Hi, the national postal operator has a tender out that suits us: about 200 small geared motor actuators a year. Each one works the locking bolt on a parcel sorter's carriage. It's price first, but anything that misses a listed need is thrown out. Their technicians must be able to change the motor on the spot with hand tools.

The bolt carries a 6 mm pin. When shut, the pin sits 58.2 mm above our mounting face and 19.5 mm ahead of the front screws, and it opens backward and upward at 18 degrees. Draw it at least 11.5 mm against a steady 50 N, within 2 seconds each way, and drive it both ways. Shut, it must resist 50 N trying to open it, metal on metal, with no help from power or friction, and with no more than 0.5 mm of play. If the power goes halfway, the bolt stays where it is. The controller wants a contact signal at each end. Bolts do jam now and then, and that mustn't damage anything. It all lives in a dry hall full of paper dust.

The carriage gives us four M3 screws on 25 × 35 mm with two 2 mm dowels. Supply is 24 V at about 14 W rated, and the controller limits the motor to 0.8 A. The harness ends in two 9-way micro-D connectors, one of each gender, and nobody should be able to swap them. Room is 125 mm across the bolt's travel, 100 along it and 85 high, not counting leads. The carriage's mass budget leaves 570 g. Aim for a factory cost of €1,200. We're a small precision machine shop, so no money for moulds or dies, and we can't grind gear teeth.

**Design reasoning**

## What the bolt asks for

A lever can meet the pin at about 44.5 mm from its pivot. Drawing the pin 11.5 mm then takes 2·asin(11.5/89) = 15 degrees. The bolt's 50 N puts 50 × 44.5 = 2.2 N m on the pivot.

There are four cases to hold:

- drawing against 50 N
- shut, with 50 N trying to open the bolt
- power lost anywhere between
- a jammed bolt, with the motor at its current limit

The second case shapes the mechanism, because friction may not do the holding.

## Locking without friction

| Option | Result |
|---|---|
| Lever fixed to the gearmotor's shaft | Needs 2.2 N m from a 0.6 N m motor, and only a brake would hold it shut |
| Screw and nut | Drives both ways, but a self-locking thread holds by friction |
| Cam with spring return | Closing is not driven |
| Crank roller with a separate locking arc | Driven both ways, and the arc blocks the lever when shut |

I take the last, a single step of a Geneva drive. A second actuator for the lock would also work, but it adds a drive, wiring and a failure case against a €1,200 aim. One motor does both jobs.

At home the lever rests on a stop pin. The flat back of its tooth stands 0.08 mm off a locking arc of 11 mm radius, concentric with the cam shaft. The contact acts 20.3 mm from the lever's pivot, so 50 N at the fork gives 2,225/20.3 = 110 N there. That force points at the shaft's axis and cannot turn it. The arc faces the tooth from 8 degrees before home to 11 after, so the motor need not stop exactly.

Going out, the leading roller, 15 mm from the shaft's axis, takes the tooth and runs into a pocket in the lever. At 86 degrees the trailing roller lands on the lever's rear prong and stops everything. The lever has then swung about 17.8 degrees, or 13.8 mm at the pin. Coming home, the roller and then the lock cam's nose push the lever back. A light spring only takes up play.

## Torque from motor to fork

The hardest point comes near full stroke, with the roller almost on the line between the two axes, 15 mm from one and 19.7 from the other: 2.2 × 15/19.7 = 1.7 N m at the cam shaft.

| Place | Rated | Peak or holding |
|---|---|---|
| Motor | 0.6 N m | 1.0 N m |
| Cam shaft, 6:1 at 87% | 3.1 N m | 5.2 N m |
| Brake, seen at the cam shaft | – | 6 N m |

A 3:1 train would give less than 1.8 N m with nothing in hand. At 6:1 the motor's 90 rpm becomes 90 degrees a second, so the stroke takes 0.96 s before any slowing.

A single 6:1 pair across the 30.4 mm between motor and cam shaft would need an 8.7 mm pinion. At module 0.6 that leaves only 0.6 mm of metal over the 6 mm motor shaft. I use two stages: 28 to 84 teeth at module 0.4, then 18 to 36 at module 1. The motor and the pinion shaft are 39.5 mm apart, so an idler of 52 teeth joins them. The last wheel turns only 94 degrees and can be a sector.

Peak tooth force is 1,000/5.6 = 179 N in the fine stage and 3,000/9 = 333 N in the coarse one. At the teeth's feet that makes 179/(5 × 0.4 × 0.35) = 256 MPa and 333/(5.5 × 1 × 0.31) = 195 MPa, which hardened teeth carry, as their steels yield at about 600 or more. The rotor's momentum in a sudden jam comes on top and has to be worked out. Sending the gears out for flank grinding would spend money on accuracy that the bolt does not need, so the teeth are hobbed and thinned for backlash.

## Fitting an 80 mm motor into 125 mm

With its face on the outer wall, the motor would make the drive 80.5 + 54.4 = 135 mm long. Instead it passes through the motor-side body and screws to a middle plate 23.5 mm in. The length becomes 111 mm.

Two screws hold it, reached through 6.5 mm holes in the far wall. Beyond about 50 degrees of the stroke the sector would partly cover a third, and a motor that died there might not come out. At 1 N m the two carry only 1,000/(2 × 11) = 45 N each. The 12 mm motor pinion passes the plate's 16 mm pilot bore, so the motor comes out without opening the frame.

The frame has three parts: motor body, plate and gear body. The plate carries the near bearings of the idler and pinion shaft. Two dowels align all three parts. The frame weighs roughly 180 g in aluminium, and steel would add about 300 g.

## A fork on a leaf

The fork's slot is 6.1 mm wide and open at the end, because the bolt runs straight while the lever swings. The pin slides about 0.6 mm in it.

The fork stands on a leaf 5 mm thick, tapering from 5 to 2.6 mm wide. At its foot, 50 N gives 6 × 50 × 35.5/(5 × 5²) = 85 MPa before the notch effect. The leaf lets the lock close on a bolt that is slightly short of home. The price is that the controller cannot see such a bolt.

## Signals and leads

Two cams on the shaft lift two pawls, and each pawl presses a microswitch through an adjustable screw. The pawls keep the cams from dragging on the switch levers. The stroke cam can be turned on the shaft and clamped; the home cam is keyed.

The motor lead uses all nine contacts: motor 2, brake 2, encoder 4, screen 1. The switch lead has the other gender, so the two cannot be swapped. A clip on the far wall holds the switch lead.

## Materials and how each piece is made

At 200 a year without dies, everything we make except the springs is cut from bar or plate.

| Pieces | Material | Process and what it asks |
|---|---|---|
| Frame bodies, middle plate | aluminium 7075-T6, bodies nickel plated | milled; shaft seats cut from the split faces |
| Fork lever | stainless 420 | milled, hardened; bore and tooth back ground |
| Roller crank | stainless 420 | milled, broached; left unhardened |
| Lock cam | 16MnCr5 | milled, case-hardened; bore and arc ground in one holding |
| Cam shaft, rollers, roller pins | stainless 420 | turned, hardened, ground |
| Sector, pinion shaft, motor pinion | 16MnCr5 | hobbed, case-hardened |
| Fine gear, idler | stainless 420 | turned, hobbed, hardened |
| Switch cams | 42CrMo4 | milled as sold |
| Pawls, bracket; bushes of lever and cam shaft | phosphor bronze | milled; turned |
| Spacer, post, nuts, pawl sleeve | stainless 303 | turned |
| Lever spring; pawl springs | stainless 304; spring steel | coiled |

Gearmotor with brake and encoder, shielded bearings, switches, plugs, dowel pins and screws are bought.

## Building it up

1. Press the dowels, the spring post and the cam shaft's bush into the motor body, slide in the lever, press in its two pins and hook on its spring.
2. Set in the cam shaft with its crank and its lock cam, which is bonded on so that it cannot slide off, then the middle plate.
3. Add the idler and pinion shaft, then the home cam, sector and far bearing.
4. Close with the gear body. A wave washer behind the far bearing takes up length errors.
5. Slide in the gearmotor, then mount switches and pawls from above.
6. Set both switches on a slow stroke.

## Check against the brief

| Target | Verdict |
|---|---|
| 50 N through the stroke | Met: 1.7 N m needed, 3.1 available |
| 11.5 mm travel | Met: 13.8 mm |
| 2 s each way | 0.96 s at full speed; to be tested with the slow finish |
| Driven both ways | Met: by the leading roller out, by it and the lock cam home |
| Locked shut by metal | Met: 110 N on the arc, no torque on the shaft |
| 0.5 mm play when shut | (0.08 + about 0.04 in the lever's bush + 0.03 in the cam shaft's, both new) × 44.5/20.3 + 0.1 in the fork = 0.43 mm nominal; to be tested. Missed at worst: the two axes' positions (0.015 each) and the arc's h6 (0.0065) alone add 0.0365 × 44.5/20.3 = 0.08, which makes 0.51, and the tolerances of the stop pin's place and the tooth's back come on top. The lock's 0.08 gap and these tolerances must shrink; their new sizes have to be worked out |
| Stays put without power | Met against the 50 N load: brake 6 N m against 1.7. Pushed the other way, the fork may give about 2.5 mm before it meets metal; to be tested. Question to the buyer: may the bolt shift that far? |
| Signal at each end | Missed for the bolt: the signals are the cam shaft's, with switching points set on each unit, and a bolt stuck just short of home still signals home. A third switch must feel the fork's head and report over the switch plug's spare contacts; its place has to be worked out |
| Jam without damage | Missed on estimate: the lever's leaf reaches its yield. Question to the buyer: can the controller, which limits at 0.8 A, hold 0.5 A on the way home? The leaf's stress at 0.5 A has to be worked out. The near end of the cam shaft may see 1,040 N, about twice the static rating of a ball bearing that fits there, so it runs in a phosphor bronze bush: 1,040/(6 × 4.5) = 39 MPa is easy for bronze, but its clearance adds to the play when shut |
| Paper dust | To be tested: ball bearings are shielded, but the greased teeth and the cam shaft's bush are open |
| 125 × 100 × 85 mm | Met: 111 × 89 × 73.5 with the fork |
| 570 g | Missed: about 650 g, of which the gearmotor is 227 |
| 24 V, about 14 W | Met: (0.5 + 0.1) × 24 = 14.4 W |
| Mounting, pin and plugs | Met: four M3 on 25 × 35 mm, pin 58.2 up and 19.5 ahead, one plug of each gender. Two 2 mm dowel holes are drawn, but the brief doesn't place them. Question to the buyer: where do they sit? |
| Motor change by hand | Not shown: two screws, both clear of the sector at any point of the stroke, but the motor must slide out 42 mm and the room leaves 125 − 111 = 14. Question to the buyer: is more free there, or may the drive come off the carriage first? |
| €1,200 | Not costed: bought parts and our hours have to be added up |

The mass is the first thing to settle, as the tender throws out any miss. A lighter gearmotor is the obvious way down: it must weigh well under 227 − 80 = 147 g, as the 650 g is an estimate and the third switch adds some grams, stand a jam at 0.8 A, turn faster than 86/2 = 43 rpm, with time left for the slow finish, and give clearly more than 1.7/(6 × 0.87) = 0.33 N m, which leaves nothing in hand. Whether one with brake and encoder can be had has to be worked out.

## Open points

The model that follows has none of these changes yet.

- Holding up its release: gearmotor, leaf, third switch, lock gap and its tolerances, the rotor's momentum, the costing, the buyer's answers on the 2.5 mm, the 0.5 A, the motor's way out and the dowels, and the tests of that shift, stroke time, play and paper dust.

design.py (build123d, millimetres) builds the pieces and their assembly, and ends with product, the parts list, where each made piece names the folder of its shop programs. Its other words: bodies: what moves as one, the first standing still; joins: how the copies of a body hold; joints: a tree, each at 0 in the pose drawn; flexible: thin and springy; stops: copies that meet at the end of a range; couples: gears, screws, belts and cables; followers: pushed along until they touch; springs: their two ends; cables: drawn only; order: each copy with the way it comes from, and how far; show: about six seconds of the product at work; pushed: stays until it is moved on; part_of: the larger machine; yearly: how many are made in a year; spec: the ratings, loads, sizes and flows of such a product; drives: what moves each axis; tools: tool points with their payload; tolerances: datums, sizes and fits that matter, by piece. Part 1 of 3:

FILE: design.py
"""Geared cam and lever actuator.

A gearmotor turns the cam shaft through two spur stages. At home the lock cam holds the fork lever on
its stop. The leading roller of the crank takes the lever's tooth, runs down into the pocket and draws
the fork back, until the trailing roller lands on the rear prong: the lever is then held between the two
rollers, and the motor's brake holds the crank. On the way home the leading roller pushes the prong,
and then the lock cam's nose pushes the tooth, until the lever is locked again.
Two pawls feel the black cams and work the home and stroke switches; they lock nothing.

All shafts lie along x. A piece is drawn with its Z along the product's x, its X along y and its Y along z.
"""

import math

from build123d import *


def polar(radius, angle, centre=(0, 0)):
    return centre[0] + radius * math.cos(math.radians(angle)), centre[1] + radius * math.sin(math.radians(angle))


def direction(a, b):
    return math.degrees(math.atan2(b[1] - a[1], b[0] - a[0]))


def meeting(a, to_a, b, to_b):
    """The point at these distances from a and b, to the left of the way from a to b."""
    span = math.dist(a, b)
    return polar(to_a, direction(a, b) + math.degrees(math.acos((to_a**2 + span**2 - to_b**2) / (2 * to_a * span))), a)


def turned(point, angle, centre=(0, 0)):
    """A point of a piece that stands at centre, turned by angle."""
    return polar(math.hypot(*point), direction((0, 0), point) + angle, centre)


# Gearing: 20 degree spur gears, 6 to 1 in all
FINE_M, COARSE_M = 0.4, 1
MOTOR_TEETH, IDLER_TEETH = 28, 52
FINE_TEETH, PINION_TEETH, SECTOR_TEETH = 84, 18, 36  # the sector's as a whole wheel
THINNING = 0.035  # off each tooth, for backlash; hobbed, not ground
RATIO = FINE_TEETH / MOTOR_TEETH * SECTOR_TEETH / PINION_TEETH

# Axes, as (y, z)
MOTOR_AXIS = (51, 24)
CAM_AXIS = (30, 46)
LEVER_AXIS = (9.5, 18)
PAWL_AXIS = (31.8, 66)
PINION_AXIS = polar(COARSE_M * (PINION_TEETH + SECTOR_TEETH) / 2, 227, CAM_AXIS)
IDLER_AXIS = meeting(MOTOR_AXIS, FINE_M * (MOTOR_TEETH + IDLER_TEETH) / 2, PINION_AXIS, FINE_M * (IDLER_TEETH + FINE_TEETH) / 2)
STROKE, OVERRUN = 86, 8  # of the cam shaft: on from home until the trailing roller lands, and back from home to the buffer
LEVER_STROKE, LEVER_SWING, PAWL_SWING = 15, 18, 11  # the least that the host needs, what it leaves the lever room for, and the pawls' room
FORK_FORCE = 50  # newtons

# Fits, threads and edges
EDGE, BORE_EDGE, SEAT_EDGE = 0.3, 0.2, 0.1  # chamfers: lead-ins, running bores, narrow faces that a screw draws tight
SLIP, RUN, PRESS, HARD_PRESS = 0.02, 0.04, 0.03, 0.01  # off a keyed shaft, off a running one, onto a turned and onto a ground press fit
END_PLAY, ROOT_R = 0.1, 0.5  # the radius is for inside corners that are hardened
CORNER, SMALL_CORNER = 3.2, 1.6  # inside radii of milled pockets
M2, M3 = 2, 3
M2_CLEAR, M3_CLEAR = 2.2, 3.4
TAP_DRILL = {M2: 1.6, M3: 2.5}
PITCH = {M2: 0.4, M3: 0.5}
TAP_RUN_OUT = 1.5  # drilled beyond a blind thread
SET_SCREW_L, TRIP_SCREW_L = 3, 4  # M2
DOWEL_D, DOWEL_L, PIVOT_L, DOWEL_LEAD = 3, 10, 14, 0.5  # ISO 8734
PIN_PRESS, PIN_BAND = 0.01, [0, 0.006]  # an m6 pin's hole is reamed so much under, within this band: 0.006 to 0.018 tight
RING_PRESS = 0.003  # a ball bearing's journal is ground to the middle of k5
DOWEL_HOLE = DOWEL_D - PIN_PRESS
REAM_STOCK, REAM_RUN_OUT = 0.2, 0.6  # a reamed hole is drilled so much smaller, and so much deeper
BIG_BORE, BIG_D, BIG_W, BIG_RING, BIG_NECK = 6, 15, 5, 8.9, 7.6  # bearing 696 and the shoulder for its inner ring
SHAFT_BUSH_BORE = BIG_BORE + 0.03  # in the motor body a bush of the same size carries the cam shaft, as a jam would overload a 696
PLATE_BORE, PLATE_D, PLATE_W, PLATE_RING, PLATE_NECK = 7, 17, 5, 10.1, 8.6  # bearing 697, likewise
SMALL_BORE, SMALL_D, SMALL_W, SMALL_RING, SMALL_NECK = 5, 13, 4, 7.6, 7  # bearing 695, likewise
LIP, LIP_STEP = 0.5, 0.5  # thickness and height of the shoulder behind an outer ring
SEAT_D, KEY_B, KEY_SINK, KEY_RISE = 10, 3, 1.8, 1.4  # DIN 6885 keys 3 x 3
GEAR_KEY, CRANK_KEY, CAMS_KEY = 6, 8, 12  # the last is square-ended, and bears over the width of the sector

# Frame: what its three parts share
BODY_L, PLATE_T, GEAR_BODY_L = 23.5, 3.5, 21
X_GEAR_BODY = BODY_L + PLATE_T
X_END = X_GEAR_BODY + GEAR_BODY_L
DEPTH, HEIGHT = 60.5, 55.5
FOOT_CHAMFER, FOOT_END = 1, 47
EAR_SCREW, EAR_R = (52, 4.5), 3.8
BULGE_R = 17.2  # round the motor
REAR_STEP, REAR_STEP_Z = 1.5, 50.5
FLOOR_Z = 9
FRONT_SCREW, TOP_SCREW = (4, 4.3), (5.8, 49.3)
REAR_SCREW = (56.5, 42.5)
FRAME_DOWELS = [(13, 4.5), (44.5, 4.5)]
DOWEL_SINK = 3.5  # in the motor body
FRAME_THREAD = 6.5
FOOT_X, FOOT_Y, FOOT_THREAD = (14, 39), (8.5, 43.5), 5  # four M3 for the host
FOOT_PINS, FOOT_PIN_D, FOOT_PIN_DEPTH = [(14, 14.5), (8, 43.5)], 2, 4
WIRE_HOLE = 1.6  # for locking wire

# Motor body
WALL, SLOT_END, RIB_END = 5, 11.4, 16
CHEEK_Z, CHEEK_CHAMFER, CHEEK_BLEND = 24, 6, 5
CROWN_R = 11  # round the cam shaft's bearing
SLOT_FLOOR_Z, RIB_DEPTH, BAY_END, BAY_STEP_Z, REAR_WALL_Y = 3.4, 17, 39, 12, 50.6
SILL_CHAMFER = 1.3
MOTOR_BORE, COLLAR_R, COLLAR_H, COLLAR_BLEND = 30.4, 16.3, 2.5, 2
NOOK_L, NOOK_Y, NOOK_Z, NOOK_HOLE = 9.7, (52, 57.3), 51, (2.7, 53.4)
SWITCH_ROOM_X, SWITCH_ROOM_Y, SWITCH_ROOM_Z = 17, 57, 46
PIN_SINK = 3.5  # of the stop pin and the spring post in the wall
RIB_NOSE_Y, RIB_NOSE_Z = 26, 16  # the rib's nose holds the stop pin's other end
EAR_SEAT_D, EAR_SEAT = 6, 2
SCALLOP, SCALLOP_D, SCALLOP_DEPTH = (16.6, 27.6), 7, 1.2  # in the inner edge of the wall

# Middle plate
PLATE_TOP, PLATE_CORNER = 53.3, 2.5
CUT_OUT_R, CUT_OUT_Y = 17.5, 12.5
RELIEF_R, RELIEF_DEPTH = (10, 18.5), 1.5

# Gear body, from its split face
GEAR_BAY, WINDOW_L, NOOK_DEPTH, LUG_START = 16.8, 18, 19.3, 8.8
FRONT_WALL, BAR_DEPTH, BAR_Z = 4, 8.7, (46, 52.7)
WINDOW_CHAMFER_X, WINDOW_CHAMFER_Z = 8.2, 18.6
END_TOP, END_CHAMFER, END_NOOK_Y, END_NOOK_HOLE = 57.5, 4.5, 13, (7, 55.2)
LUG_CENTRE, LUG_R, LUG_FOOT, LUG_UNDER_R = (33.3, 68), 5.5, 10.3, 22
BOSS_R = 10  # round the pinion's bearing
GEAR_GAP = 0.8  # round the tips of the fine gears
MOTOR_ROOM_R, INNER_REAR_Y, WIRE_WAY_Z = 15, 52.5, 47
SCREW_SEAT, NOTCH, COUNTERBORE = 16.3, 8.5, 6
CLIP_SCREW = (5.3, 40.7)
ACCESS_D = 6.5  # through the far wall to the motor's screws
BRACKET_SCREWS, SPOT_FACE_D, SPOT_FACE = [(57, 49.3), (57, 54.3)], 4.2, 0.3
BRACKET_PINS, BRACKET_PIN_D, BRACKET_PIN_L = [(31.3, 70.7), (35.3, 70.4)], 2, 8  # bonded in the thin rim of the lug; the bracket slips over them
BRACKET_PIN_HOLE, BRACKET_SLIP_HOLE = BRACKET_PIN_D + SLIP, BRACKET_PIN_D + 1.5 * SLIP

# Cam shaft and what it carries, from the motor side on
X_SHOULDER = LIP + BIG_W
LOCK_NOSE, LOCK_ARM_T, LOCK_L = 0.3, 1.2, 6.7
X_CRANK = X_SHOULDER + END_PLAY + LOCK_L
CRANK_T, CRANK_L, SHAFT_COLLAR_L, SHAFT_COLLAR_D = 4.2, 9.7, 1.5, 12.5
X_STROKE_CAM = X_CRANK + CRANK_L + SHAFT_COLLAR_L
STROKE_CAM_L, VANE_T, HOME_CAM_L, FLANGE_T, SECTOR_W = 4.8, 1, 9.2, 1.2, 5.5
X_HOME_CAM = X_STROKE_CAM + STROKE_CAM_L
X_SECTOR = X_HOME_CAM + HOME_CAM_L
SPACER_L, SPACER_FLANGE, SPACER_D, NOSE_D = 1.2, 0.7, 13, 8.8
X_FAR_BEARING = X_SECTOR + SECTOR_W + SPACER_L + END_PLAY
WAVE_D, WAVE_BORE, WAVE_T, WAVE_H = 14.6, 12, 0.2, 0.8  # the washer behind the far bearing takes up the lengths of frame and shaft
FAR_SEAT = X_FAR_BEARING + BIG_W + WAVE_H - X_GEAR_BODY
FAR_BOSS_L = FAR_SEAT + 1
CENTRE_HOLE, CENTRE_DEPTH = 1.6, 2
CRANK_KEY_X, CAMS_KEY_X = X_CRANK + CRANK_L / 2, X_SECTOR + SECTOR_W - EDGE - CAMS_KEY / 2
CAMS_KEYWAY = CAMS_KEY + KEY_B

# Crank, rollers and lock cam; angles run from +y toward +z
CRANK_R, ROLLER_ANGLES = 15, (59, 142)
ROLLERS = [polar(CRANK_R, angle) for angle in ROLLER_ANGLES]
CRANK_HUB_R, CRANK_CHEEK, CRANK_CHEEK_R = 8, polar(14.5, 175), 3.5
SCOOP_CENTRE, SCOOP_R = polar(37, sum(ROLLER_ANGLES) / 2), 23.5
ROLLER_D, ROLLER_BORE, ROLLER_L = 8, 6, 5.6
PIN_HEAD_D, PIN_HEAD_T, PIN_SHANK_D, PIN_SHANK_L, PIN_RELIEF_D, PIN_SOCKET, PIN_SOCKET_DEPTH = 7.7, 1, 4, 3.1, 2.3, 1.5, 2
PIN_JOURNAL_L = ROLLER_L + END_PLAY
NUT_D, NUT_T, NUT_SLOT, NUT_SLOT_DEPTH = 7.6, 3, 1, 0.7
LOCK_R, LOCK_ARC, LOCK_CORNER = 11, (187, 265), 3
LOCK_AT, LOCK_GAP = 198, 0.08  # where the tooth meets the cam, with an arm of 20 mm about the lever's pivot and too steep to wedge; both faces are ground
LOCK_HUB_R, LOCK_SHOULDER, LOCK_SHOULDER_R = 5.5, polar(8.5, 174), 1.5
LOCK_HOLLOW = polar(LOCK_HUB_R + SMALL_CORNER, 135)  # room for the tooth at full stroke
LOCK_PIN, LOCK_PIN_HOLE, LOCK_EYE_R, LOCK_RIM_R = CRANK_CHEEK, 3.1, 2.8, 11.5

# Switch cams
CAM_BASE_R, CAM_LOBE_R, CAM_RAMP, CAM_NOSE_R = 9.3, 10.4, 12.5, 1
STROKE_LOBE, HOME_LOBE = (8, 21), (10, 89)
CAM_SCREW_ANGLE, CAM_SCREW_Z = 140, (STROKE_CAM_L - VANE_T) / 2  # the stroke cam's set screw, reached from above at home
VANE_R, VANE_ARC, VANE_CORNER, FLANGE_R = 16, (80, 170), 2, 15.3

# Sector
SECTOR_ARC, SECTOR_HUB_R = (55, 245), 8.5
BUFFER_D, BUFFER_BORE, BUFFER_L, BUFFER_R, BUFFER_STRETCH = 9, 5, 5, 14, 0.1  # on a post of the far wall
BUFFER_AXIS = polar(BUFFER_R, SECTOR_ARC[0] - OVERRUN - math.degrees(math.asin(BUFFER_D / 2 / BUFFER_R)), CAM_AXIS)

# Pinion shaft, idler and motor pinion
X_PLATE_BEARING = BODY_L + LIP
X_FINE, FINE_W, FINE_L, FINE_HUB_D, FINE_RIM_D, FINE_RECESS = 29.4, 5, 8, 18, 29, 1.5
FINE_NOSE_D, FINE_NOSE_L = 15, 0.8  # the hub is stepped down where it passes the sector
PINION_W, SMALL_NECK_L = 5.6, 0.3
X_PINION = X_FINE + FINE_L
X_SMALL_FAR = X_PINION + PINION_W + SMALL_NECK_L
SMALL_SEAT = X_SMALL_FAR + SMALL_W + 2 * END_PLAY - X_GEAR_BODY
FINE_LEAD = 0.7  # clears the radius at the foot of the pinion
X_FINE_SEAT = X_FINE + 0.5
FINE_KEY_X = (X_FINE_SEAT + X_PINION) / 2
MOTOR_PINION_W, MOTOR_PINION_L, MOTOR_HUB_D, SET_SCREW_Z, D_BORE_DRILL = 5.6, 10.4, 10, 8, 5
X_MOTOR_PINION = X_FINE - (MOTOR_PINION_W - FINE_W) / 2

# Fork lever, drawn upright about its pivot
LEVER_LEAN, LEVER_T = 27, 5
X_LEVER = (WALL + SLOT_END - LEVER_T) / 2
FORK_R, FORK_OUTER, FORK_GAP, FORK_TOP = 44.5, 5, 6.1, 48  # for a 6 mm pin of the host
LEAF_NECK, SLOT_ROOT = 1.3, 7.6  # half width of the leaf; foot of the slots, milled round instead of wire-cut
POCKET, POCKET_R = polar(19.8, 49.5), 4.2
TOOTH_TIP_R, TOOTH_ROOT_R, TOOTH_ABOVE, TOOTH_BELOW = 0.5, 1.5, 1, 7.5  # its flat back reaches so far each way from the lock cam, down past the pocket's floor
TOOTH_ANGLE = LOCK_AT - LEVER_LEAN
TOOTH_BACK = polar(LOCK_R + LOCK_GAP, TOOTH_ANGLE, turned((CAM_AXIS[0] - LEVER_AXIS[0], CAM_AXIS[1] - LEVER_AXIS[1]), -LEVER_LEAN))
TOOTH_TIP = turned((TOOTH_TIP_R, -TOOTH_ABOVE), TOOTH_ANGLE, TOOTH_BACK)
TOOTH_ROOT = turned((TOOTH_ROOT_R, TOOTH_BELOW), TOOTH_ANGLE, TOOTH_BACK)
FLANK_R, FLANK_FLAT = 4, 2  # the roller's flank curves from the tip to a flat above the pocket, which keeps the crank off dead centre
TOOTH_FLANK = meeting(TOOTH_TIP, FLANK_R - TOOTH_TIP_R, POCKET, math.hypot(FLANK_R + POCKET_R, FLANK_FLAT))
LEVER_STOP, HEEL_END = (12, -3.6), 13.5
TAIL, TAIL_R, TAIL_T, TAIL_RELIEF_R, TAIL_HOLE = (-8.3, -7.5), 2.3, 1.6, 5.5, 1.5
BUSH_D, BUSH_BORE, BUSH_L = 5, 3.07, SLOT_END - WALL - 2 * END_PLAY  # the bore closes by the press when the bush goes in
HOOK = turned(TAIL, LEVER_LEAN, LEVER_AXIS)
STOP_PIN = turned(LEVER_STOP, LEVER_LEAN, LEVER_AXIS)
HEEL, PIVOT_SINK = LEVER_STOP[1] - DOWEL_D / 2, 0.5

# Lever spring and its post
POST = (34, HOOK[1])
POST_D, POST_L, POST_GROOVE_D, POST_GROOVE_W = DOWEL_HOLE + PRESS, 9.5, 2, 2
X_SPRING = X_LEVER + LEVER_T / 2
POST_GROOVE_Z = X_SPRING - POST_GROOVE_W / 2 - WALL + PIN_SINK
SPRING_D, SPRING_WIRE, SPRING_COILS, SPRING_FREE = 5, 0.6, 22, 21.5  # inside two full loops, which keep the coils clear of the tail at full stroke
SPRING_Y = (HOOK[0] + TAIL_R, POST[0] - POST_D / 2)

# Pawls, drawn about their pivot
PAWL_HUB_R, PAWL_BORE, PAWL_T, PAWL_L = 3.4, 3.5, 2.5, 4.65
PAWL_TIP_R, PAWL_REACH = 0.8, 11  # the finger trails 36 degrees off dead centre, so that the cam cannot drag it in
PAWL_TIP = meeting((CAM_AXIS[0] - PAWL_AXIS[0], CAM_AXIS[1] - PAWL_AXIS[1]), CAM_BASE_R + PAWL_TIP_R, (0, 0), PAWL_REACH)
PAWL_EYE, PAWL_EYE_D, PAWL_HOLE, PAWL_HOLE_D = (8, -4.8), 1.5, (1.8, -4.9), 1
TRIP_BOSS, TRIP_BOSS_L, TRIP_BOSS_H, TRIP_BOSS_R = (12.5, -2.7), 3.8, 2.2, 0.5  # carries the screw that sets the switch's travel
TRIP_Z, TRIP_REACH = 1.8, 2.05  # the screw from the pawl's face, and its tip under the middle of the boss
SLIT_W, SLIT_DEPTH, SLIT_SAW_D, SLIT_ANGLE, SLIT_Z = 0.5, 0.4, 6, 165, (0.8, 3.4)  # in the front of each hub
SLIT_SAW = polar(PAWL_HUB_R - SLIT_DEPTH + SLIT_SAW_D / 2, SLIT_ANGLE)
FINGER_RELIEF, FINGER_RELIEF_T = (4.7, -3.5), 1.2  # of the home pawl, beside the vane
SHROUD_R, SHROUD_GAP = 2.55, (-55, 35)  # room for the spring
SLEEVE_BORE, SLEEVE_FLANGE_D, SLEEVE_FLANGE_T, SLEEVE_CUP_D, SLEEVE_CUP = 2.1, 4.9, 1.2, 3.9, 0.7  # the flange is a cup round the screw's head
PAWL_SEAT_D, PAWL_SEAT = 5.1, 0.7  # for that cup
SLEEVE_L = SLEEVE_FLANGE_T - PAWL_SEAT + 2 * PAWL_L + 3 * END_PLAY
COIL_R, COIL_WIRE, COIL_PITCH, COIL_TURNS, COIL_PRELOAD = 2.1, 0.4, 0.45, 2, 30
COIL_HOOK_R, COIL_HOOK_L, COIL_OVERHANG = 0.8, 1.6, 1

# Turned pieces, as steps (diameter, length)
CAM_SHAFT_STEPS = [(BIG_BORE + RING_PRESS, BIG_W), (BIG_NECK - SLIP, LOCK_L + 2 * END_PLAY), (SEAT_D - SLIP, CRANK_L - END_PLAY), (SHAFT_COLLAR_D, SHAFT_COLLAR_L),
                   (SEAT_D - SLIP, STROKE_CAM_L + HOME_CAM_L + SECTOR_W - END_PLAY), (BIG_NECK - SLIP, SPACER_L + 2 * END_PLAY), (BIG_BORE + RING_PRESS, BIG_W)]
PINION_SHAFT_STEPS = [(PLATE_BORE + RING_PRESS, PLATE_W), (PLATE_NECK, X_FINE_SEAT - X_PLATE_BEARING - PLATE_W), (SEAT_D + HARD_PRESS, X_PINION - X_FINE_SEAT),
                      (COARSE_M * (PINION_TEETH + 2), PINION_W), (SMALL_NECK, SMALL_NECK_L), (SMALL_BORE + RING_PRESS, SMALL_W)]
IDLER_STEPS = [(SMALL_BORE + RING_PRESS, SMALL_W), (SMALL_NECK, X_FINE - X_PLATE_BEARING - SMALL_W), (FINE_M * (IDLER_TEETH + 2), FINE_W),
               (SMALL_NECK, X_SMALL_FAR - X_FINE - FINE_W), (SMALL_BORE + RING_PRESS, SMALL_W)]
IDLER_NECKS = (1, 3)
FINE_STEPS, FINE_EDGE = [(FINE_M * (FINE_TEETH + 2), FINE_W), (FINE_HUB_D, FINE_L - FINE_W - FINE_NOSE_L), (FINE_NOSE_D, FINE_NOSE_L)], 0.2
MOTOR_PINION_STEPS = [(FINE_M * (MOTOR_TEETH + 2), MOTOR_PINION_W), (MOTOR_HUB_D, MOTOR_PINION_L - MOTOR_PINION_W)]
ROLLER_PIN_STEPS = [(PIN_HEAD_D, PIN_HEAD_T), (ROLLER_BORE - RUN, PIN_JOURNAL_L), (PIN_SHANK_D - SLIP, PIN_SHANK_L), (PIN_RELIEF_D, CRANK_T - PIN_SHANK_L), (M3, NUT_T)]
ROLLER_PIN_SHOULDER = {1: SEAT_EDGE}  # the end of the journal, which the nut draws onto the crank
ROLLER_PIN_THREAD = [sum(length for _, length in ROLLER_PIN_STEPS[:n]) for n in (4, 5)]
SLEEVE_STEPS = [(SLEEVE_FLANGE_D, SLEEVE_FLANGE_T), (PAWL_BORE - RUN, SLEEVE_L - SLEEVE_FLANGE_T)]
SPACER_OUTLINE = [(SPACER_D / 2, 0), (SPACER_D / 2, SPACER_FLANGE), (NOSE_D / 2, SPACER_FLANGE), (NOSE_D / 2, SPACER_L)]

# Switch bracket
BRACKET_T = 2
X_BRACKET = X_GEAR_BODY + LUG_START - BRACKET_T
HORN_Y, HORN_Z, HORN_L, HORN_W = (40.5, 50), (65.4, 67.5), 6.5, 2.5
LEDGE = (45, 63.8)  # behind the horn
X_PAWLS = [X_BRACKET - n * (PAWL_L + END_PLAY) for n in (2, 1)]

# Subminiature lever switch 13 x 6
SWITCH_AT = (47.3, 53.4)
SWITCH_L, SWITCH_H, SWITCH_T, SWITCH_BELOW, SWITCH_PITCH = 12.8, 6.5, 5.8, 1.5, 6.5
SWITCH_HINGE, SWITCH_REACH, SWITCH_LIFT, SWITCH_WIDE, SWITCH_TRAVEL = (-5.4, 5.3), 10.8, 12.5, 3.2, 10.5
SWITCH_PX, SWITCH_PD, SWITCH_TX, SWITCH_TERM = -1.5, 1.6, (-5.08, 0, 5.08), (0.5, 3.5, 1.2)
SWITCH_HOLES = [(SWITCH_AT[0] + side * SWITCH_PITCH / 2, SWITCH_AT[1]) for side in (-1, 1)]
X_SWITCHES = [X_BRACKET - SWITCH_T, X_BRACKET]  # their faces toward the bracket
WASHER_D, WASHER_T = 5, 0.3

# Gearmotor
MOTOR_D, GEARHEAD_L, MOTOR_L, RING_L, CAP_L = 30, 25, 80.5, 1.3, 3
BRAKE_D, BRAKE_L = 28, 14  # spring-applied, on the rotor in the rear of the can
PILOT_D, PILOT_H, MOTOR_PCD, MOTOR_THREAD = 16, 2, 22, 5
MOTOR_SHAFT_D, MOTOR_SHAFT_L, MOTOR_FLAT, MOTOR_FLAT_L = 6, 16, 5.5, 12
MOTOR_SCREW_ANGLES = [direction(MOTOR_AXIS, IDLER_AXIS) + 60 + 120 * n for n in range(3)]  # clear of the idler
MOTOR_SCREWS = [polar(MOTOR_PCD / 2, angle, MOTOR_AXIS) for angle in MOTOR_SCREW_ANGLES[:2]]  # the third thread stays empty: the sector would cover its screw
MOTOR_TORQUE, MOTOR_PEAK, MOTOR_RPM, EFFICIENCY = 0.6, 1, 90, 0.87
RATED_TORQUE = round(MOTOR_TORQUE * RATIO * EFFICIENCY, 1)  # at the cam shaft
LEAD_D, OUTLET_D, OUTLET, OUTLET_L, BOOT_D, BOOT_L = 5.2, 4.4, polar(18, 185), 8.5, 8.2, 5.5

# Micro-D plugs, 9 ways
PLUG_L, PLUG_W, PLUG_T, PLUG_SCREWS, PLUG_PITCH, PLUG_ROWS = 19.7, 7.8, 2.2, 14.35, 1.27, 1.1
PLUG_NOSE, PLUG_SHROUD, PLUG_BACK = (8.5, 4.7, 4.7), (10.2, 6.3, 5), (10.2, 6.9, 3.5)
MOTOR_PLUG = Location((-47, 18.7, 10.05), (74, -66, -72))
SWITCH_PLUG = Location((36.7, -31, 9.9), (104, -20, -106))

# Switch wires: where they leave their sleeve, and where they are tied
SWITCH_WIRE_D, TIE_CORD_D = 1, 0.6
SLEEVE_MOUTH = Plane((25.3, 63.5, 61.5), z_dir=(0.55, -0.15, 0.8))
TIE = Plane((28.2, 58, 62), z_dir=(0.5, -0.8, -0.3))

# P-clip on the far wall
CLIP_D, CLIP_W, CLIP_T, CLIP_BEND, CLIP_REACH, CLIP_HOLE, CLIP_ANGLE = 5.2, 8, 0.6, 0.8, 9, M3_CLEAR, 155
CLIP_WASHER_D, CLIP_WASHER_T = 9, 0.8  # ISO 7093
X_CLIP_WASHER = X_END + 2 * CLIP_T + SLIP


# Sketches that several pieces use


def rounded(*corners):
    """A polygon through corners (x, y), or (x, y, radius) where it is rounded."""
    with BuildSketch() as face:
        Polygon(*[corner[:2] for corner in corners], align=None)
        for x, y, radius in (corner for corner in corners if len(corner) == 3):
            fillet(face.vertices().sort_by_distance((x, y, 0))[0], radius)
    return face.sketch


def wrapped(*circles):
    """The face inside a band laid anticlockwise round circles (x, y, radius); a negative radius is a hollow."""
    runs = []
    for a, b in zip(circles, circles[1:] + circles[:1]):
        lean = (a[2] - b[2]) / math.dist(a[:2], b[:2])
        heading = direction(a, b) + math.degrees(math.asin(lean if abs(lean) < 1 - 1e-9 else round(lean)))
        runs.append((polar(a[2], heading - 90, a), polar(b[2], heading - 90, b), heading))
    with BuildSketch() as face:
        with BuildLine():
            for (start, end, heading), (onward, _, _) in zip(runs, runs[1:] + runs[:1]):
                if math.dist(start, end) > 1e-6:
                    Line(start, end)
                if math.dist(end, onward) > 1e-6:
                    TangentArc(end, onward, tangent=polar(1, heading))
        make_face()
    return face.sketch


def nearest(builder, *points):
    return [builder.vertices().sort_by_distance((*point, 0))[0] for point in points]


def stepped(steps, edge=EDGE, start=0, blended=(), shoulders=None):
    """The outline (radius, z) of a row of steps (diameter, length): outer corners chamfered, the inner ones of the blended steps rounded.

    shoulders gives the far end of a step a chamfer of its own.
    """
    points, z = [], start
    radii = [0, *(d / 2 for d, _ in steps), 0]
    for n, (before, (d, length), after) in enumerate(zip(radii, steps, radii[2:])):
        r, root = d / 2, [ROOT_R] * (n in blended)
        first, last = (min(edge, length / 3, (r - other) * 0.6) for other in (before, after))
        last = (shoulders or {}).get(n, last)
        points += [(r - first, z), (r, z + first)] if first > 0.05 else [(r, z, *root)]
        z += length
        points += [(r, z - last), (r - last, z)] if last > 0.05 else [(r, z, *root)]
    return points


def half_section(outline, bore=0, edge=EDGE):
    """What is revolved about Z: an outline (radius, z) and a chamfered bore."""
    low, high, r = outline[0][1], outline[-1][1], bore / 2
    inside = [(r + edge, high), (r, high - edge), (r, low + edge), (r + edge, low)] if bore and edge else [(r, high), (r, low)]
    with BuildSketch(Plane.XZ) as face:
        add(rounded(*outline, *inside))
    return face.sketch


def tip_d(module, teeth):
    return module * (teeth + 2)


def gear_face(module, teeth, thinning):
    """An involute spur gear with one tooth on +X."""
    pitch = module * teeth / 2
    base, root, tip = pitch * math.cos(math.radians(20)), pitch - 1.25 * module, pitch + module

    def half_tooth(r):
        roll = math.acos(min(base / r, 1))
        involute = math.tan(math.radians(20)) - math.radians(20) - math.tan(roll) + roll
        return math.degrees((math.pi * module / 2 - thinning) / (2 * pitch) + involute)

    foot = max(base, root)
    flank = [foot, (foot + pitch) / 2, pitch, (pitch + tip) / 2, tip]
    edges = []
    for n in range(teeth):
        middle = 360 * n / teeth
        for side in (-1, 1):
            points = [polar(r, middle + side * half_tooth(r)) for r in flank]
            edges.append(Edge.make_spline([Vector(p) for p in points]))
            if foot > root:
                edges.append(Edge.make_line(polar(root, middle + side * half_tooth(foot)), points[0]))
        edges.append(Edge.make_line(*(polar(tip, middle + side * half_tooth(tip)) for side in (-1, 1))))
        edges.append(Edge.make_line(polar(root, middle + half_tooth(foot)), polar(root, middle + 360 / teeth - half_tooth(foot))))
    face = Face(Wire(edges))
    return face if face.normal_at().Z > 0 else -face


def hub_keyway():
    return rounded((0, -KEY_B / 2), (SEAT_D / 2 + KEY_RISE, -KEY_B / 2), (SEAT_D / 2 + KEY_RISE, KEY_B / 2), (0, KEY_B / 2))


def shaft_keyway(z, length):
    with BuildSketch(Plane((SEAT_D / 2 - KEY_SINK, 0, z), (0, 0, 1), (1, 0, 0))) as face:
        SlotOverall(length, KEY_B)
    return face.sketch


def frame_face(*top):
    """The outline that the three parts of the frame share, closed by its own top, from the rear to the front."""
    ear_y, ear_z = EAR_SCREW[0] + EAR_R, EAR_SCREW[1] - EAR_R
    with BuildSketch() as face:
        add(rounded((0, FOOT_CHAMFER), (FOOT_CHAMFER, 0), (FOOT_END, 0), (FOOT_END + 1, ear_z, CORNER), (ear_y, ear_z, EAR_R),
                    (ear_y, MOTOR_AXIS[1]), (DEPTH, MOTOR_AXIS[1]), *top))
        with Locations(MOTOR_AXIS):
            Circle(BULGE_R)
        fillet(nearest(face, (ear_y, FLOOR_Z - 1), (DEPTH, MOTOR_AXIS[1] + BULGE_R - 3)), CORNER)
    return face.sketch


STEPPED_REAR = [(DEPTH, REAR_STEP_Z), (DEPTH - REAR_STEP, REAR_STEP_Z + 1, CORNER), (DEPTH - REAR_STEP, HEIGHT, 1.5)]


# Holes, cut from the faces and places that are current


def pilot(d):
    """The drill that goes before a reamer."""
    return round(d - REAM_STOCK, 1)


def drill_point(d):
    return d / 2 / math.tan(math.radians(59))


def blind_hole(d, depth, drill, beyond):
    """A tapped or reamed hole that ends in its drill's point."""
    Hole(d / 2, depth)
    Hole(drill / 2, depth + beyond)
    with Locations((0, 0, -depth - beyond - drill_point(drill))):
        Cone(0, drill / 2, drill_point(drill), align=(Align.CENTER, Align.CENTER, Align.MIN), mode=Mode.SUBTRACT)


def tapped_hole(size, depth):
    blind_hole(size, depth, TAP_DRILL[size], TAP_RUN_OUT)


def reamed_hole(d, depth):
    blind_hole(d, depth, pilot(d), REAM_RUN_OUT)


def seat(d, depth, edge=EDGE):
    """A bearing's or a pin's hole with its lead-in."""
    CounterSinkHole(d / 2, d / 2 + edge, depth, 90)


def up(z, *points):
    """Places on a face that looks along +Z."""
    return Locations(*[(*point, z) for point in points])


def down(z, *points):
    return Locations(*[Location((*point, z), (180, 0, 0)) for point in points])


def radial(radius, z, angle=0):
    """A place on a hub that looks away from Z."""
    return Locations(Rot(0, 0, angle) * Location((radius, 0, z), (0, 90, 0)))


def centre_holes(steps):
    """In both ends of a shaft, for grinding."""
    for end in (down(0, (0, 0)), up(sum(length for _, length in steps), (0, 0))):
        with end:
            blind_hole(CENTRE_HOLE, CENTRE_DEPTH, CENTRE_HOLE, 0)
            seat(CENTRE_HOLE, 1)


def under(*points):
    """Places (Z, X) in the underside of a part of the frame."""
    return Locations(*[Location((y, 0, x), (90, 0, 0)) for x, y in points])


# Frame


def make_motor_body():
    crown_y = CAM_AXIS[0] - CROWN_R
    with BuildPart() as body:
        with BuildSketch() as wall:
            add(frame_face(*STEPPED_REAR, (CAM_AXIS[0], HEIGHT), CAM_AXIS, (crown_y, CAM_AXIS[1]), (crown_y, CHEEK_Z, CHEEK_BLEND),
                           (CHEEK_CHAMFER, CHEEK_Z), (0, CHEEK_Z - CHEEK_CHAMFER)))
            with Locations(CAM_AXIS):
                Circle(CROWN_R)
            fillet(nearest(wall, (CAM_AXIS[0] + CROWN_R / 2, HEIGHT)), CHEEK_BLEND)
        extrude(amount=BODY_L)
        # collar round the motor, blended into the wall
        with BuildSketch(Plane.XZ.offset(-MOTOR_AXIS[1])):
            with Locations((MOTOR_AXIS[0], 0)):
                add(wrapped((0, 0, 0), (0, -COLLAR_H, 0), (COLLAR_R, -COLLAR_H, 0), (COLLAR_R + COLLAR_BLEND, -COLLAR_BLEND, -COLLAR_BLEND), (COLLAR_R + COLLAR_BLEND + 1, 0, 0), (COLLAR_R, 1, 0)))
        revolve(axis=Axis((*MOTOR_AXIS, 0), (0, 0, 1)))
        extrude(wall.sketch, amount=BODY_L, both=True, mode=Mode.INTERSECT)
        # bay for crank and lever, the slots each side of the rib, and room for the switches
        with BuildSketch(Plane.XY.offset(WALL)):
            add(rounded((CHEEK_CHAMFER, CHEEK_Z), (RIB_NOSE_Y, CHEEK_Z, CORNER), (RIB_NOSE_Y, RIB_NOSE_Z, CORNER), (RIB_DEPTH, RIB_NOSE_Z, CORNER),
                        (RIB_DEPTH, SLOT_FLOOR_Z, CORNER), (BAY_END, SLOT_FLOOR_Z, CORNER), (BAY_END, BAY_STEP_Z), (REAR_WALL_Y, BAY_STEP_Z), (REAR_WALL_Y, 2 * HEIGHT), (CHEEK_CHAMFER, 2 * HEIGHT)))
        extrude(amount=BODY_L, mode=Mode.SUBTRACT)
        with BuildSketch(Plane.XY.offset(WALL)):
            with Locations((0, SLOT_FLOOR_Z)):
                Rectangle(RIB_NOSE_Y + CORNER, CHEEK_Z, align=Align.MIN)
        extrude(amount=SLOT_END - WALL, mode=Mode.SUBTRACT)
        with BuildSketch(Plane.XY.offset(RIB_END)):
            Polygon((0, FLOOR_Z - SILL_CHAMFER), (SILL_CHAMFER, FLOOR_Z), (RIB_NOSE_Y + CORNER, FLOOR_Z), (RIB_NOSE_Y + CORNER, CHEEK_Z), (0, CHEEK_Z), align=None)
        extrude(amount=BODY_L, mode=Mode.SUBTRACT)
        with BuildSketch(Plane.XY.offset(SWITCH_ROOM_X)):
            add(rounded((BAY_END, SWITCH_ROOM_Z), (SWITCH_ROOM_Y - 2, SWITCH_ROOM_Z, CORNER), (SWITCH_ROOM_Y - 2, DEPTH), (BAY_END, DEPTH)))
        extrude(amount=BODY_L, mode=Mode.SUBTRACT)
        # nook in the top corner, with a hole for locking wire
        with BuildSketch(Plane((0, NOOK_Z, 0), (0, 0, 1), (0, 1, 0))):
            add(rounded((-1, NOOK_Y[0]), (NOOK_L, NOOK_Y[0], SMALL_CORNER), (NOOK_L, NOOK_Y[1], SMALL_CORNER), (-1, NOOK_Y[1])))
        extrude(amount=HEIGHT, mode=Mode.SUBTRACT)
        with Locations(Location((DEPTH, NOOK_HOLE[1], NOOK_HOLE[0]), (0, 90, 0))):
            Hole(WIRE_HOLE / 2, DEPTH - NOOK_Y[1])
        # the outer wall's edge is broken where it is clear of the collar
        rim = body.edges().filter_by_position(Axis.Z, 0, 0).filter_by(Plane.XY).filter_by_position(Axis.X, 0, FOOT_END - CORNER)
        chamfer([edge for edge in rim if edge.distance_to(MOTOR_AXIS) > COLLAR_R + 2 * COLLAR_BLEND], EDGE)
        with up(WALL, SCALLOP):
            Hole(SCALLOP_D / 2, SCALLOP_DEPTH)
        with down(-COLLAR_H, MOTOR_AXIS):
            seat(MOTOR_BORE, BODY_L + COLLAR_H)
        with up(WALL, CAM_AXIS):
            seat(BIG_D, WALL - LIP)
        with down(0, CAM_AXIS):
            Hole(BIG_D / 2 - LIP_STEP, WALL)
        with down(0, LEVER_AXIS):
            seat(DOWEL_HOLE, RIB_END)
        for x, place in ((RIB_END, STOP_PIN), (WALL, POST)):
            with up(x, place):
                seat(DOWEL_HOLE, x - WALL + PIN_SINK)
                Hole(pilot(DOWEL_HOLE) / 2, x - WALL + PIN_SINK + REAM_RUN_OUT)
        with down(-COLLAR_H, EAR_SCREW):
            CounterBoreHole(M3_CLEAR / 2, EAR_SEAT_D / 2, COLLAR_H + EAR_SEAT, COLLAR_H + BODY_L)
        with up(BODY_L, FRONT_SCREW, REAR_SCREW):
            tapped_hole(M3, FRAME_THREAD)
        with up(BODY_L, *FRAME_DOWELS):
            seat(DOWEL_HOLE, 1)
            reamed_hole(DOWEL_HOLE, DOWEL_SINK)
        with under(*[(FOOT_X[0], y) for y in FOOT_Y]):
            tapped_hole(M3, FOOT_THREAD)
        with under(*FOOT_PINS):
            reamed_hole(FOOT_PIN_D, FOOT_PIN_DEPTH)
    return body.part


def make_middle_plate():
    with BuildPart() as plate:
        with BuildSketch() as face:
            add(frame_face(*STEPPED_REAR, (SWITCH_ROOM_Y, HEIGHT), (SWITCH_ROOM_Y, SWITCH_ROOM_Z, CORNER), (CUT_OUT_Y, SWITCH_ROOM_Z),
                           (CUT_OUT_Y, PLATE_TOP, PLATE_CORNER), (0, PLATE_TOP, PLATE_CORNER)))
            with Locations(CAM_AXIS):
                Circle(CUT_OUT_R, mode=Mode.SUBTRACT)
            with Locations(MOTOR_AXIS):  # the whole of the gearhead's face has a seat
                Circle(MOTOR_D / 2)
            fillet(nearest(face, meeting(CAM_AXIS, CUT_OUT_R, MOTOR_AXIS, MOTOR_D / 2), meeting(MOTOR_AXIS, MOTOR_D / 2, CAM_AXIS, CUT_OUT_R)), CORNER)
        extrude(amount=PLATE_T)
        # relief behind the fine gear
        with BuildSketch(Plane.XZ.offset(-PINION_AXIS[1])):
            with Locations((PINION_AXIS[0] + sum(RELIEF_R) / 2, PLATE_T + 1)):
                RectangleRounded(RELIEF_R[1] - RELIEF_R[0], 2 * RELIEF_DEPTH + 2, RELIEF_DEPTH)
        revolve(axis=Axis((*PINION_AXIS, 0), (0, 0, 1)), mode=Mode.SUBTRACT)
        for axis, d in ((PINION_AXIS, PLATE_D), (IDLER_AXIS, SMALL_D)):
            with up(PLATE_T, axis):
                seat(d, PLATE_T - LIP)
                Hole(d / 2 - LIP_STEP, PLATE_T)
        with down(0, MOTOR_AXIS):
            seat(PILOT_D, PLATE_T)
        with up(PLATE_T, FRONT_SCREW, REAR_SCREW, EAR_SCREW, *MOTOR_SCREWS):
            Hole(M3_CLEAR / 2, PLATE_T)
        with up(PLATE_T, TOP_SCREW):
            Hole(M3 / 2, PLATE_T)
        with down(0, *FRAME_DOWELS):
            seat(DOWEL_D + SLIP, PLATE_T)
    return plate.part


def lug_face():
    """The tower of the end wall, whose top is the lug."""
    return wrapped((LUG_CENTRE[0] - LUG_FOOT, END_TOP, 0), (LUG_CENTRE[0] + LUG_FOOT, END_TOP, 0), (*LUG_CENTRE, LUG_R))


def make_gear_body():
    sky = LUG_CENTRE[1] + 2 * LUG_R
    with BuildPart() as body:
        with BuildSketch() as wall:
            add(frame_face((DEPTH, END_TOP, 1.5), (END_CHAMFER, END_TOP), (0, BAR_Z[1])))
            add(lug_face())
            fillet(nearest(wall, *[(LUG_CENTRE[0] + side * LUG_FOOT, END_TOP) for side in (-1, 1)]), CORNER)
        extrude(amount=GEAR_BODY_L)
        # gear bay: open at the window and on top, where the lug bridges the sector
        with BuildSketch() as bay:
            add(rounded((FRONT_WALL, FLOOR_Z, CORNER), (MOTOR_AXIS[0], FLOOR_Z), (INNER_REAR_Y, MOTOR_AXIS[1]), (INNER_REAR_Y, sky), (-1, sky), (-1, BAR_Z[1]),
                        (BAR_DEPTH, BAR_Z[1]), (BAR_DEPTH, BAR_Z[0]), (-1, BAR_Z[0]), (-1, WINDOW_CHAMFER_Z), (FRONT_WALL, WINDOW_CHAMFER_Z)))
            with Locations(MOTOR_AXIS):
                Circle(MOTOR_ROOM_R)
        extrude(amount=GEAR_BAY, mode=Mode.SUBTRACT)
        with BuildSketch(Plane.XY.offset(LUG_START)):
            add(lug_face())
            with Locations(CAM_AXIS):
                Circle(LUG_UNDER_R, mode=Mode.SUBTRACT)
        extrude(amount=GEAR_BAY - LUG_START)
        with down(GEAR_BAY, BUFFER_AXIS):
            Cylinder(BUFFER_BORE / 2, BUFFER_L, align=(Align.CENTER, Align.CENTER, Align.MIN))
        chamfer(body.edges().filter_by(GeomType.CIRCLE).sort_by_distance((*BUFFER_AXIS, GEAR_BAY - BUFFER_L))[0], EDGE)
        # room for the fine gears, and the way out for the switch wires
        with BuildSketch():
            with Locations(PINION_AXIS):
                Circle(tip_d(FINE_M, FINE_TEETH) / 2 + GEAR_GAP)
            with Locations(IDLER_AXIS):
                Circle(tip_d(FINE_M, IDLER_TEETH) / 2 + GEAR_GAP)
            with Locations((0, FLOOR_Z)):
                Rectangle(PINION_AXIS[0], WINDOW_CHAMFER_Z, align=Align.MIN)
        extrude(amount=WINDOW_CHAMFER_X, mode=Mode.SUBTRACT)
        with BuildSketch():
            with Locations((INNER_REAR_Y, WIRE_WAY_Z)):
                Rectangle(DEPTH, HEIGHT, align=Align.MIN)
        extrude(amount=LUG_START, mode=Mode.SUBTRACT)
        # the window's slanted corner, and its recess round the boss of the pinion's bearing
        with BuildSketch(Plane((0, 0, 0), (0, 1, 0), (1, 0, 0))):
            Polygon((FLOOR_Z, WINDOW_CHAMFER_X), (WINDOW_CHAMFER_Z, WINDOW_CHAMFER_X), (WINDOW_CHAMFER_Z, GEAR_BAY), (FLOOR_Z + GEAR_BAY - WINDOW_CHAMFER_X, GEAR_BAY), align=None)
        extrude(amount=FRONT_WALL + CORNER, mode=Mode.SUBTRACT)
        with BuildSketch(Plane.XY.offset(GEAR_BAY)) as recess:
            add(rounded((-5, WINDOW_CHAMFER_Z), (PINION_AXIS[0], WINDOW_CHAMFER_Z), (PINION_AXIS[0], BAR_Z[0], CORNER), (-5, BAR_Z[0])))
            with Locations(PINION_AXIS):
                Circle(BOSS_R, mode=Mode.SUBTRACT)
            fillet(nearest(recess, (PINION_AXIS[0], PINION_AXIS[1] + BOSS_R), (FRONT_WALL + 1, WINDOW_CHAMFER_Z)), CORNER)
        extrude(amount=WINDOW_L - GEAR_BAY, mode=Mode.SUBTRACT)
        # nook in the top corner
        with BuildSketch(Plane.XY.offset(GEAR_BAY)):
            add(rounded((-1, BAR_Z[1]), (END_NOOK_Y, BAR_Z[1], CORNER), (END_NOOK_Y, sky), (-1, sky)))
        extrude(amount=NOOK_DEPTH - GEAR_BAY, mode=Mode.SUBTRACT)
        # far side: the notch for the front screw, and the cam shaft's boss
        with BuildSketch(Plane.XY.offset(GEAR_BODY_L)):
            with Locations(CAM_AXIS):
                Circle(BOSS_R)
        extrude(amount=FAR_BOSS_L - GEAR_BODY_L)
        with BuildSketch(Plane.XY.offset(SCREW_SEAT)):
            add(rounded((-1, -1), (NOTCH, -1), (NOTCH, NOTCH, CORNER), (-1, NOTCH)))
        extrude(amount=GEAR_BODY_L, mode=Mode.SUBTRACT)
        with down(GEAR_BAY, CAM_AXIS):
            seat(BIG_D, FAR_SEAT - GEAR_BAY)
            Hole(WAVE_BORE / 2, FAR_BOSS_L)
        with down(GEAR_BAY, PINION_AXIS, IDLER_AXIS):
            seat(SMALL_D, SMALL_SEAT - GEAR_BAY)
            Hole(SMALL_D / 2 - LIP_STEP, GEAR_BODY_L)
        with up(GEAR_BODY_L, FRONT_SCREW, TOP_SCREW, REAR_SCREW):
            Hole(M3_CLEAR / 2, GEAR_BODY_L)
        with up(GEAR_BODY_L, REAR_SCREW):
            Hole(COUNTERBORE / 2, GEAR_BODY_L - SCREW_SEAT)
        with up(GEAR_BODY_L, *BRACKET_SCREWS):
            CounterBoreHole(M2_CLEAR / 2, SPOT_FACE_D / 2, SPOT_FACE, GEAR_BODY_L - LUG_START)
        for places, d in ((MOTOR_SCREWS, ACCESS_D), ([CLIP_SCREW], M3), ([END_NOOK_HOLE], WIRE_HOLE)):
            with up(GEAR_BODY_L, *places):
                Hole(d / 2, GEAR_BODY_L - LUG_START)
        with down(0, EAR_SCREW):
            tapped_hole(M3, FRAME_THREAD)
        with down(0, *FRAME_DOWELS):
            seat(DOWEL_D + SLIP, 1)
            reamed_hole(DOWEL_D + SLIP, DOWEL_SINK)
        with down(LUG_START, *BRACKET_PINS):
            seat(BRACKET_PIN_HOLE, 1)
            reamed_hole(BRACKET_PIN_HOLE, BRACKET_PIN_L - BRACKET_T)
        with under(*[(FOOT_X[1] - X_GEAR_BODY, y) for y in FOOT_Y]):
            tapped_hole(M3, FOOT_THREAD)
    return body.part


# Lever


def lever_face():
    with BuildSketch() as face:
        add(wrapped(
            (-10.2, -2, 1), (*TAIL, TAIL_R), (-3.3, -8.4, -2.5),  # front corner and tail
            (HEEL_END - 1, HEEL - 2.4, 1), (HEEL_END - 0.5, HEEL - 0.5, 0.5), (11, HEEL + SMALL_CORNER, -SMALL_CORNER), (13.5, 0.5, -4),  # heel and the stop pin's notch
            (*TOOTH_ROOT, TOOTH_ROOT_R), (*TOOTH_TIP, TOOTH_TIP_R), (*TOOTH_FLANK, FLANK_R), (*POCKET, -POCKET_R),  # tooth and roller pocket
            (4, 27, 6), (9.5, 44.2, 0.3), (8, 44.3, 0.3), (0.3, 31, -6), (12.9, 20.5, 8), (3.85, SLOT_ROOT + 1.4, -1.35),  # rear prong
            (LEAF_NECK, FORK_R, 0), (-LEAF_NECK, FORK_R, 0), (-3.95, SLOT_ROOT + 1.4, -1.45),  # leaf
            (-7.8, 44.5, 0.3), (-8.7, 45.2, 0.3), (-10.9, 44.3, 0.3)))  # front prong
        with Locations((0, FORK_R)):
            Circle(FORK_OUTER)
        add(rounded((-FORK_OUTER, FORK_R), (FORK_OUTER, FORK_R), (FORK_OUTER - 0.2, FORK_TOP, 0.6), (0.2 - FORK_OUTER, FORK_TOP, 0.6)))
        with Locations((0, FORK_TOP)):
            Rectangle(2 * FORK_OUTER, FORK_OUTER, align=(Align.CENTER, Align.MIN), mode=Mode.SUBTRACT)
            SlotCenterToCenter(2 * (FORK_TOP - FORK_R), FORK_GAP, rotation=90, mode=Mode.SUBTRACT)
        fillet(nearest(face, *[(side * LEAF_NECK, FORK_R - FORK_OUTER) for side in (-1, 1)]), SMALL_CORNER)
        fillet(nearest(face, *[(side * FORK_GAP / 2, FORK_TOP) for side in (-1, 1)]), 0.4)
    return face.sketch

def make_fork_lever():
    with BuildPart() as lever:
        extrude(lever_face(), amount=LEVER_T)
        for z, way in ((0, 1), (LEVER_T, -1)):  # the tail is thinned for the spring's hook
            with BuildSketch(Plane.XY.offset(z)):
                with Locations(TAIL):
                    Circle(TAIL_RELIEF_R)
            extrude(amount=way * (LEVER_T - TAIL_T) / 2, mode=Mode.SUBTRACT)
        with up(LEVER_T, (0, 0)):
            seat(BUSH_D, LEVER_T)
        with up(LEVER_T, TAIL):
            Hole(TAIL_HOLE / 2, LEVER_T)
    return lever.part


def make_lever_bush():
    with BuildPart() as bush:
        revolve(half_section(stepped([(BUSH_D + PRESS, BUSH_L)]), BUSH_BORE, BORE_EDGE), Axis.Z)
    return bush.part


def make_spring_post():
    with BuildPart() as post:
        revolve(half_section(stepped([(POST_D, POST_L)])), Axis.Z)
        with BuildSketch(Plane.XY.offset(POST_GROOVE_Z)):
            Circle(POST_D)
            Circle(POST_GROOVE_D / 2, mode=Mode.SUBTRACT)
        extrude(amount=POST_GROOVE_W, mode=Mode.SUBTRACT)
    return post.part


def make_lever_spring():
    # An extension spring; its hooks, in the tail's hole and the post's groove, are left out
    with BuildPart() as spring:
        with BuildSketch():
            Circle(SPRING_D / 2)
            Circle(SPRING_D / 2 - SPRING_WIRE, mode=Mode.SUBTRACT)
        extrude(amount=SPRING_Y[1] - SPRING_Y[0])
    return spring.part


# Cam shaft group


def make_cam_shaft():
    with BuildPart() as shaft:
        revolve(half_section(stepped(CAM_SHAFT_STEPS)), Axis.Z)
        for x, length in ((CRANK_KEY_X, CRANK_KEY), (CAMS_KEY_X, CAMS_KEYWAY)):
            extrude(shaft_keyway(x - LIP, length), amount=KEY_B, mode=Mode.SUBTRACT)
        centre_holes(CAM_SHAFT_STEPS)
    return shaft.part


def make_shaft_bush():
    """The cam shaft's near bearing; its inner face also takes the push of the wave washer."""
    with BuildPart() as bush:
        revolve(half_section(stepped([(BIG_D + PRESS, BIG_W)]), SHAFT_BUSH_BORE, BORE_EDGE), Axis.Z)
    return bush.part


def make_roller_crank():
    with BuildPart() as crank:
        extrude(wrapped((0, 0, CRANK_HUB_R), (*ROLLERS[0], ROLLER_D / 2), (*SCOOP_CENTRE, -SCOOP_R), (*ROLLERS[1], ROLLER_D / 2), (*CRANK_CHEEK, CRANK_CHEEK_R)), amount=CRANK_T)
        Cylinder(CRANK_HUB_R, CRANK_L, align=(Align.CENTER, Align.CENTER, Align.MIN))
        with down(0, (0, 0)):
            seat(SEAT_D, CRANK_L)
        with up(CRANK_L, (0, 0)):
            seat(SEAT_D, 1)
        with down(0, *ROLLERS):
            seat(PIN_SHANK_D, CRANK_T, SEAT_EDGE)
        with down(0, LOCK_PIN):
            seat(DOWEL_HOLE, CRANK_T)
        extrude(hub_keyway(), amount=CRANK_L, mode=Mode.SUBTRACT)
    return crank.part


def lock_cam_face(radius=LOCK_R):
    """The locking arc, and behind it the nose and shoulder that follow the tooth while the roller moves it."""
    nose, tail = (polar(radius - LOCK_CORNER, angle) for angle in LOCK_ARC)
    return wrapped((0, 0, LOCK_HUB_R), (*LOCK_HOLLOW, -SMALL_CORNER), (*LOCK_SHOULDER, LOCK_SHOULDER_R), (*nose, LOCK_CORNER), (0, 0, radius), (*tail, LOCK_CORNER))


def make_lock_cam():
    with BuildPart() as cam:
        Cylinder(NOSE_D / 2, LOCK_NOSE, align=(Align.CENTER, Align.CENTER, Align.MIN))
        with BuildSketch(Plane.XY.offset(LOCK_NOSE)):
            add(lock_cam_face())
        extrude(amount=LOCK_L - LOCK_NOSE)
        with BuildSketch(Plane.XY.offset(LOCK_L - LOCK_ARM_T)):  # the arm by which the crank drives it passes behind the lever
            add(wrapped((0, 0, LOCK_HUB_R), (*LOCK_PIN, LOCK_EYE_R), (0, 0, LOCK_RIM_R), (*polar(LOCK_RIM_R - LOCK_CORNER, LOCK_ARC[1]), LOCK_CORNER)))
        extrude(amount=LOCK_ARM_T)
        for end in (down(0, (0, 0)), up(LOCK_L, (0, 0))):
            with end:
                seat(BIG_NECK, LOCK_L)
        with up(LOCK_L, LOCK_PIN):
            Hole(LOCK_PIN_HOLE / 2, LOCK_ARM_T)
    return cam.part


def make_roller():
    with BuildPart() as roller:
        revolve(half_section(stepped([(ROLLER_D, ROLLER_L)]), ROLLER_BORE, BORE_EDGE), Axis.Z)
    return roller.part


def make_roller_pin():
    with BuildPart() as pin:
        revolve(half_section(stepped(ROLLER_PIN_STEPS, shoulders=ROLLER_PIN_SHOULDER)), Axis.Z)
        with BuildSketch():
            RegularPolygon(PIN_SOCKET / 2, 6, major_radius=False)
        extrude(amount=PIN_SOCKET_DEPTH, mode=Mode.SUBTRACT)
        with down(0, (0, 0)):
            blind_hole(PIN_SOCKET, PIN_SOCKET_DEPTH, PIN_SOCKET, REAM_RUN_OUT)
    return pin.part


def make_roller_nut():
    with BuildPart() as nut:
        revolve(half_section(stepped([(NUT_D, NUT_T)]), M3, 0), Axis.Z)
        with up(NUT_T, (0, 0)):
            Box(NUT_D + 1, NUT_SLOT, 2 * NUT_SLOT_DEPTH, mode=Mode.SUBTRACT)  # for a forked driver
    return nut.part


def cam_face(first, last):
    """A switch cam whose lobe runs between two angles."""
    foot, nose = CAM_BASE_R + SMALL_CORNER, CAM_LOBE_R - CAM_NOSE_R
    return wrapped((0, 0, CAM_BASE_R), (*polar(foot, first - CAM_RAMP), -SMALL_CORNER), (*polar(nose, first), CAM_NOSE_R),
                   (0, 0, CAM_LOBE_R), (*polar(nose, last), CAM_NOSE_R), (*polar(foot, last + CAM_RAMP), -SMALL_CORNER))


def make_stroke_cam():
    """Turned on the shaft until its switch trips with the lever one degree past the stroke that the host needs, then clamped by its set screw."""
    first, last = (polar(VANE_R - VANE_CORNER, angle) for angle in VANE_ARC)
    shoulder = polar(CAM_LOBE_R - CAM_BASE_R + 0.2, sum(STROKE_LOBE) / 2)
    with BuildPart() as cam:
        extrude(cam_face(*STROKE_LOBE), amount=STROKE_CAM_L)
        with BuildSketch(Plane.XY.offset(STROKE_CAM_L - VANE_T)):  # the vane that stands between the pawls
            add(wrapped((0, 0, CAM_BASE_R), (*shoulder, CAM_BASE_R), (*first, VANE_CORNER), (0, 0, VANE_R), (*last, VANE_CORNER)))
        extrude(amount=VANE_T)
        with down(0, (0, 0)):
            seat(SEAT_D, STROKE_CAM_L)
        with radial(CAM_BASE_R, CAM_SCREW_Z, CAM_SCREW_ANGLE):
            Hole(M2 / 2, CAM_BASE_R)
    return cam.part


def make_home_cam():
    with BuildPart() as cam:
        extrude(cam_face(*HOME_LOBE), amount=HOME_CAM_L)
        with BuildSketch(Plane.XY.offset(HOME_CAM_L - FLANGE_T)):  # keeps the gear's grease off the pawls
            Circle(FLANGE_R)
        extrude(amount=FLANGE_T)
        with down(0, (0, 0)):
            seat(SEAT_D, HOME_CAM_L)
        extrude(hub_keyway(), amount=HOME_CAM_L, mode=Mode.SUBTRACT)
    return cam.part


def sector_blank():
    """The outline that the teeth are cut in."""
    tip = tip_d(COARSE_M, SECTOR_TEETH)
    with BuildSketch() as face:
        Polygon((0, 0), *[polar(2 * tip, angle) for angle in (SECTOR_ARC[0], sum(SECTOR_ARC) / 2, SECTOR_ARC[1])], align=None)
        Circle(tip / 2, mode=Mode.INTERSECT)
        Circle(SECTOR_HUB_R)
        fillet(nearest(face, *[polar(SECTOR_HUB_R, angle) for angle in SECTOR_ARC]), CORNER)
    return face.sketch


def make_sector_gear():
    with BuildPart() as gear:
        with BuildSketch():
            add(gear_face(COARSE_M, SECTOR_TEETH, THINNING))
            add(sector_blank(), mode=Mode.INTERSECT)
        extrude(amount=SECTOR_W)
        with down(0, (0, 0)):
            seat(SEAT_D, SECTOR_W)
        extrude(hub_keyway(), amount=SECTOR_W, mode=Mode.SUBTRACT)
    return gear.part


def make_shaft_spacer():
    with BuildPart() as spacer:
        revolve(half_section(SPACER_OUTLINE, BIG_NECK, 0), Axis.Z)
    return spacer.part
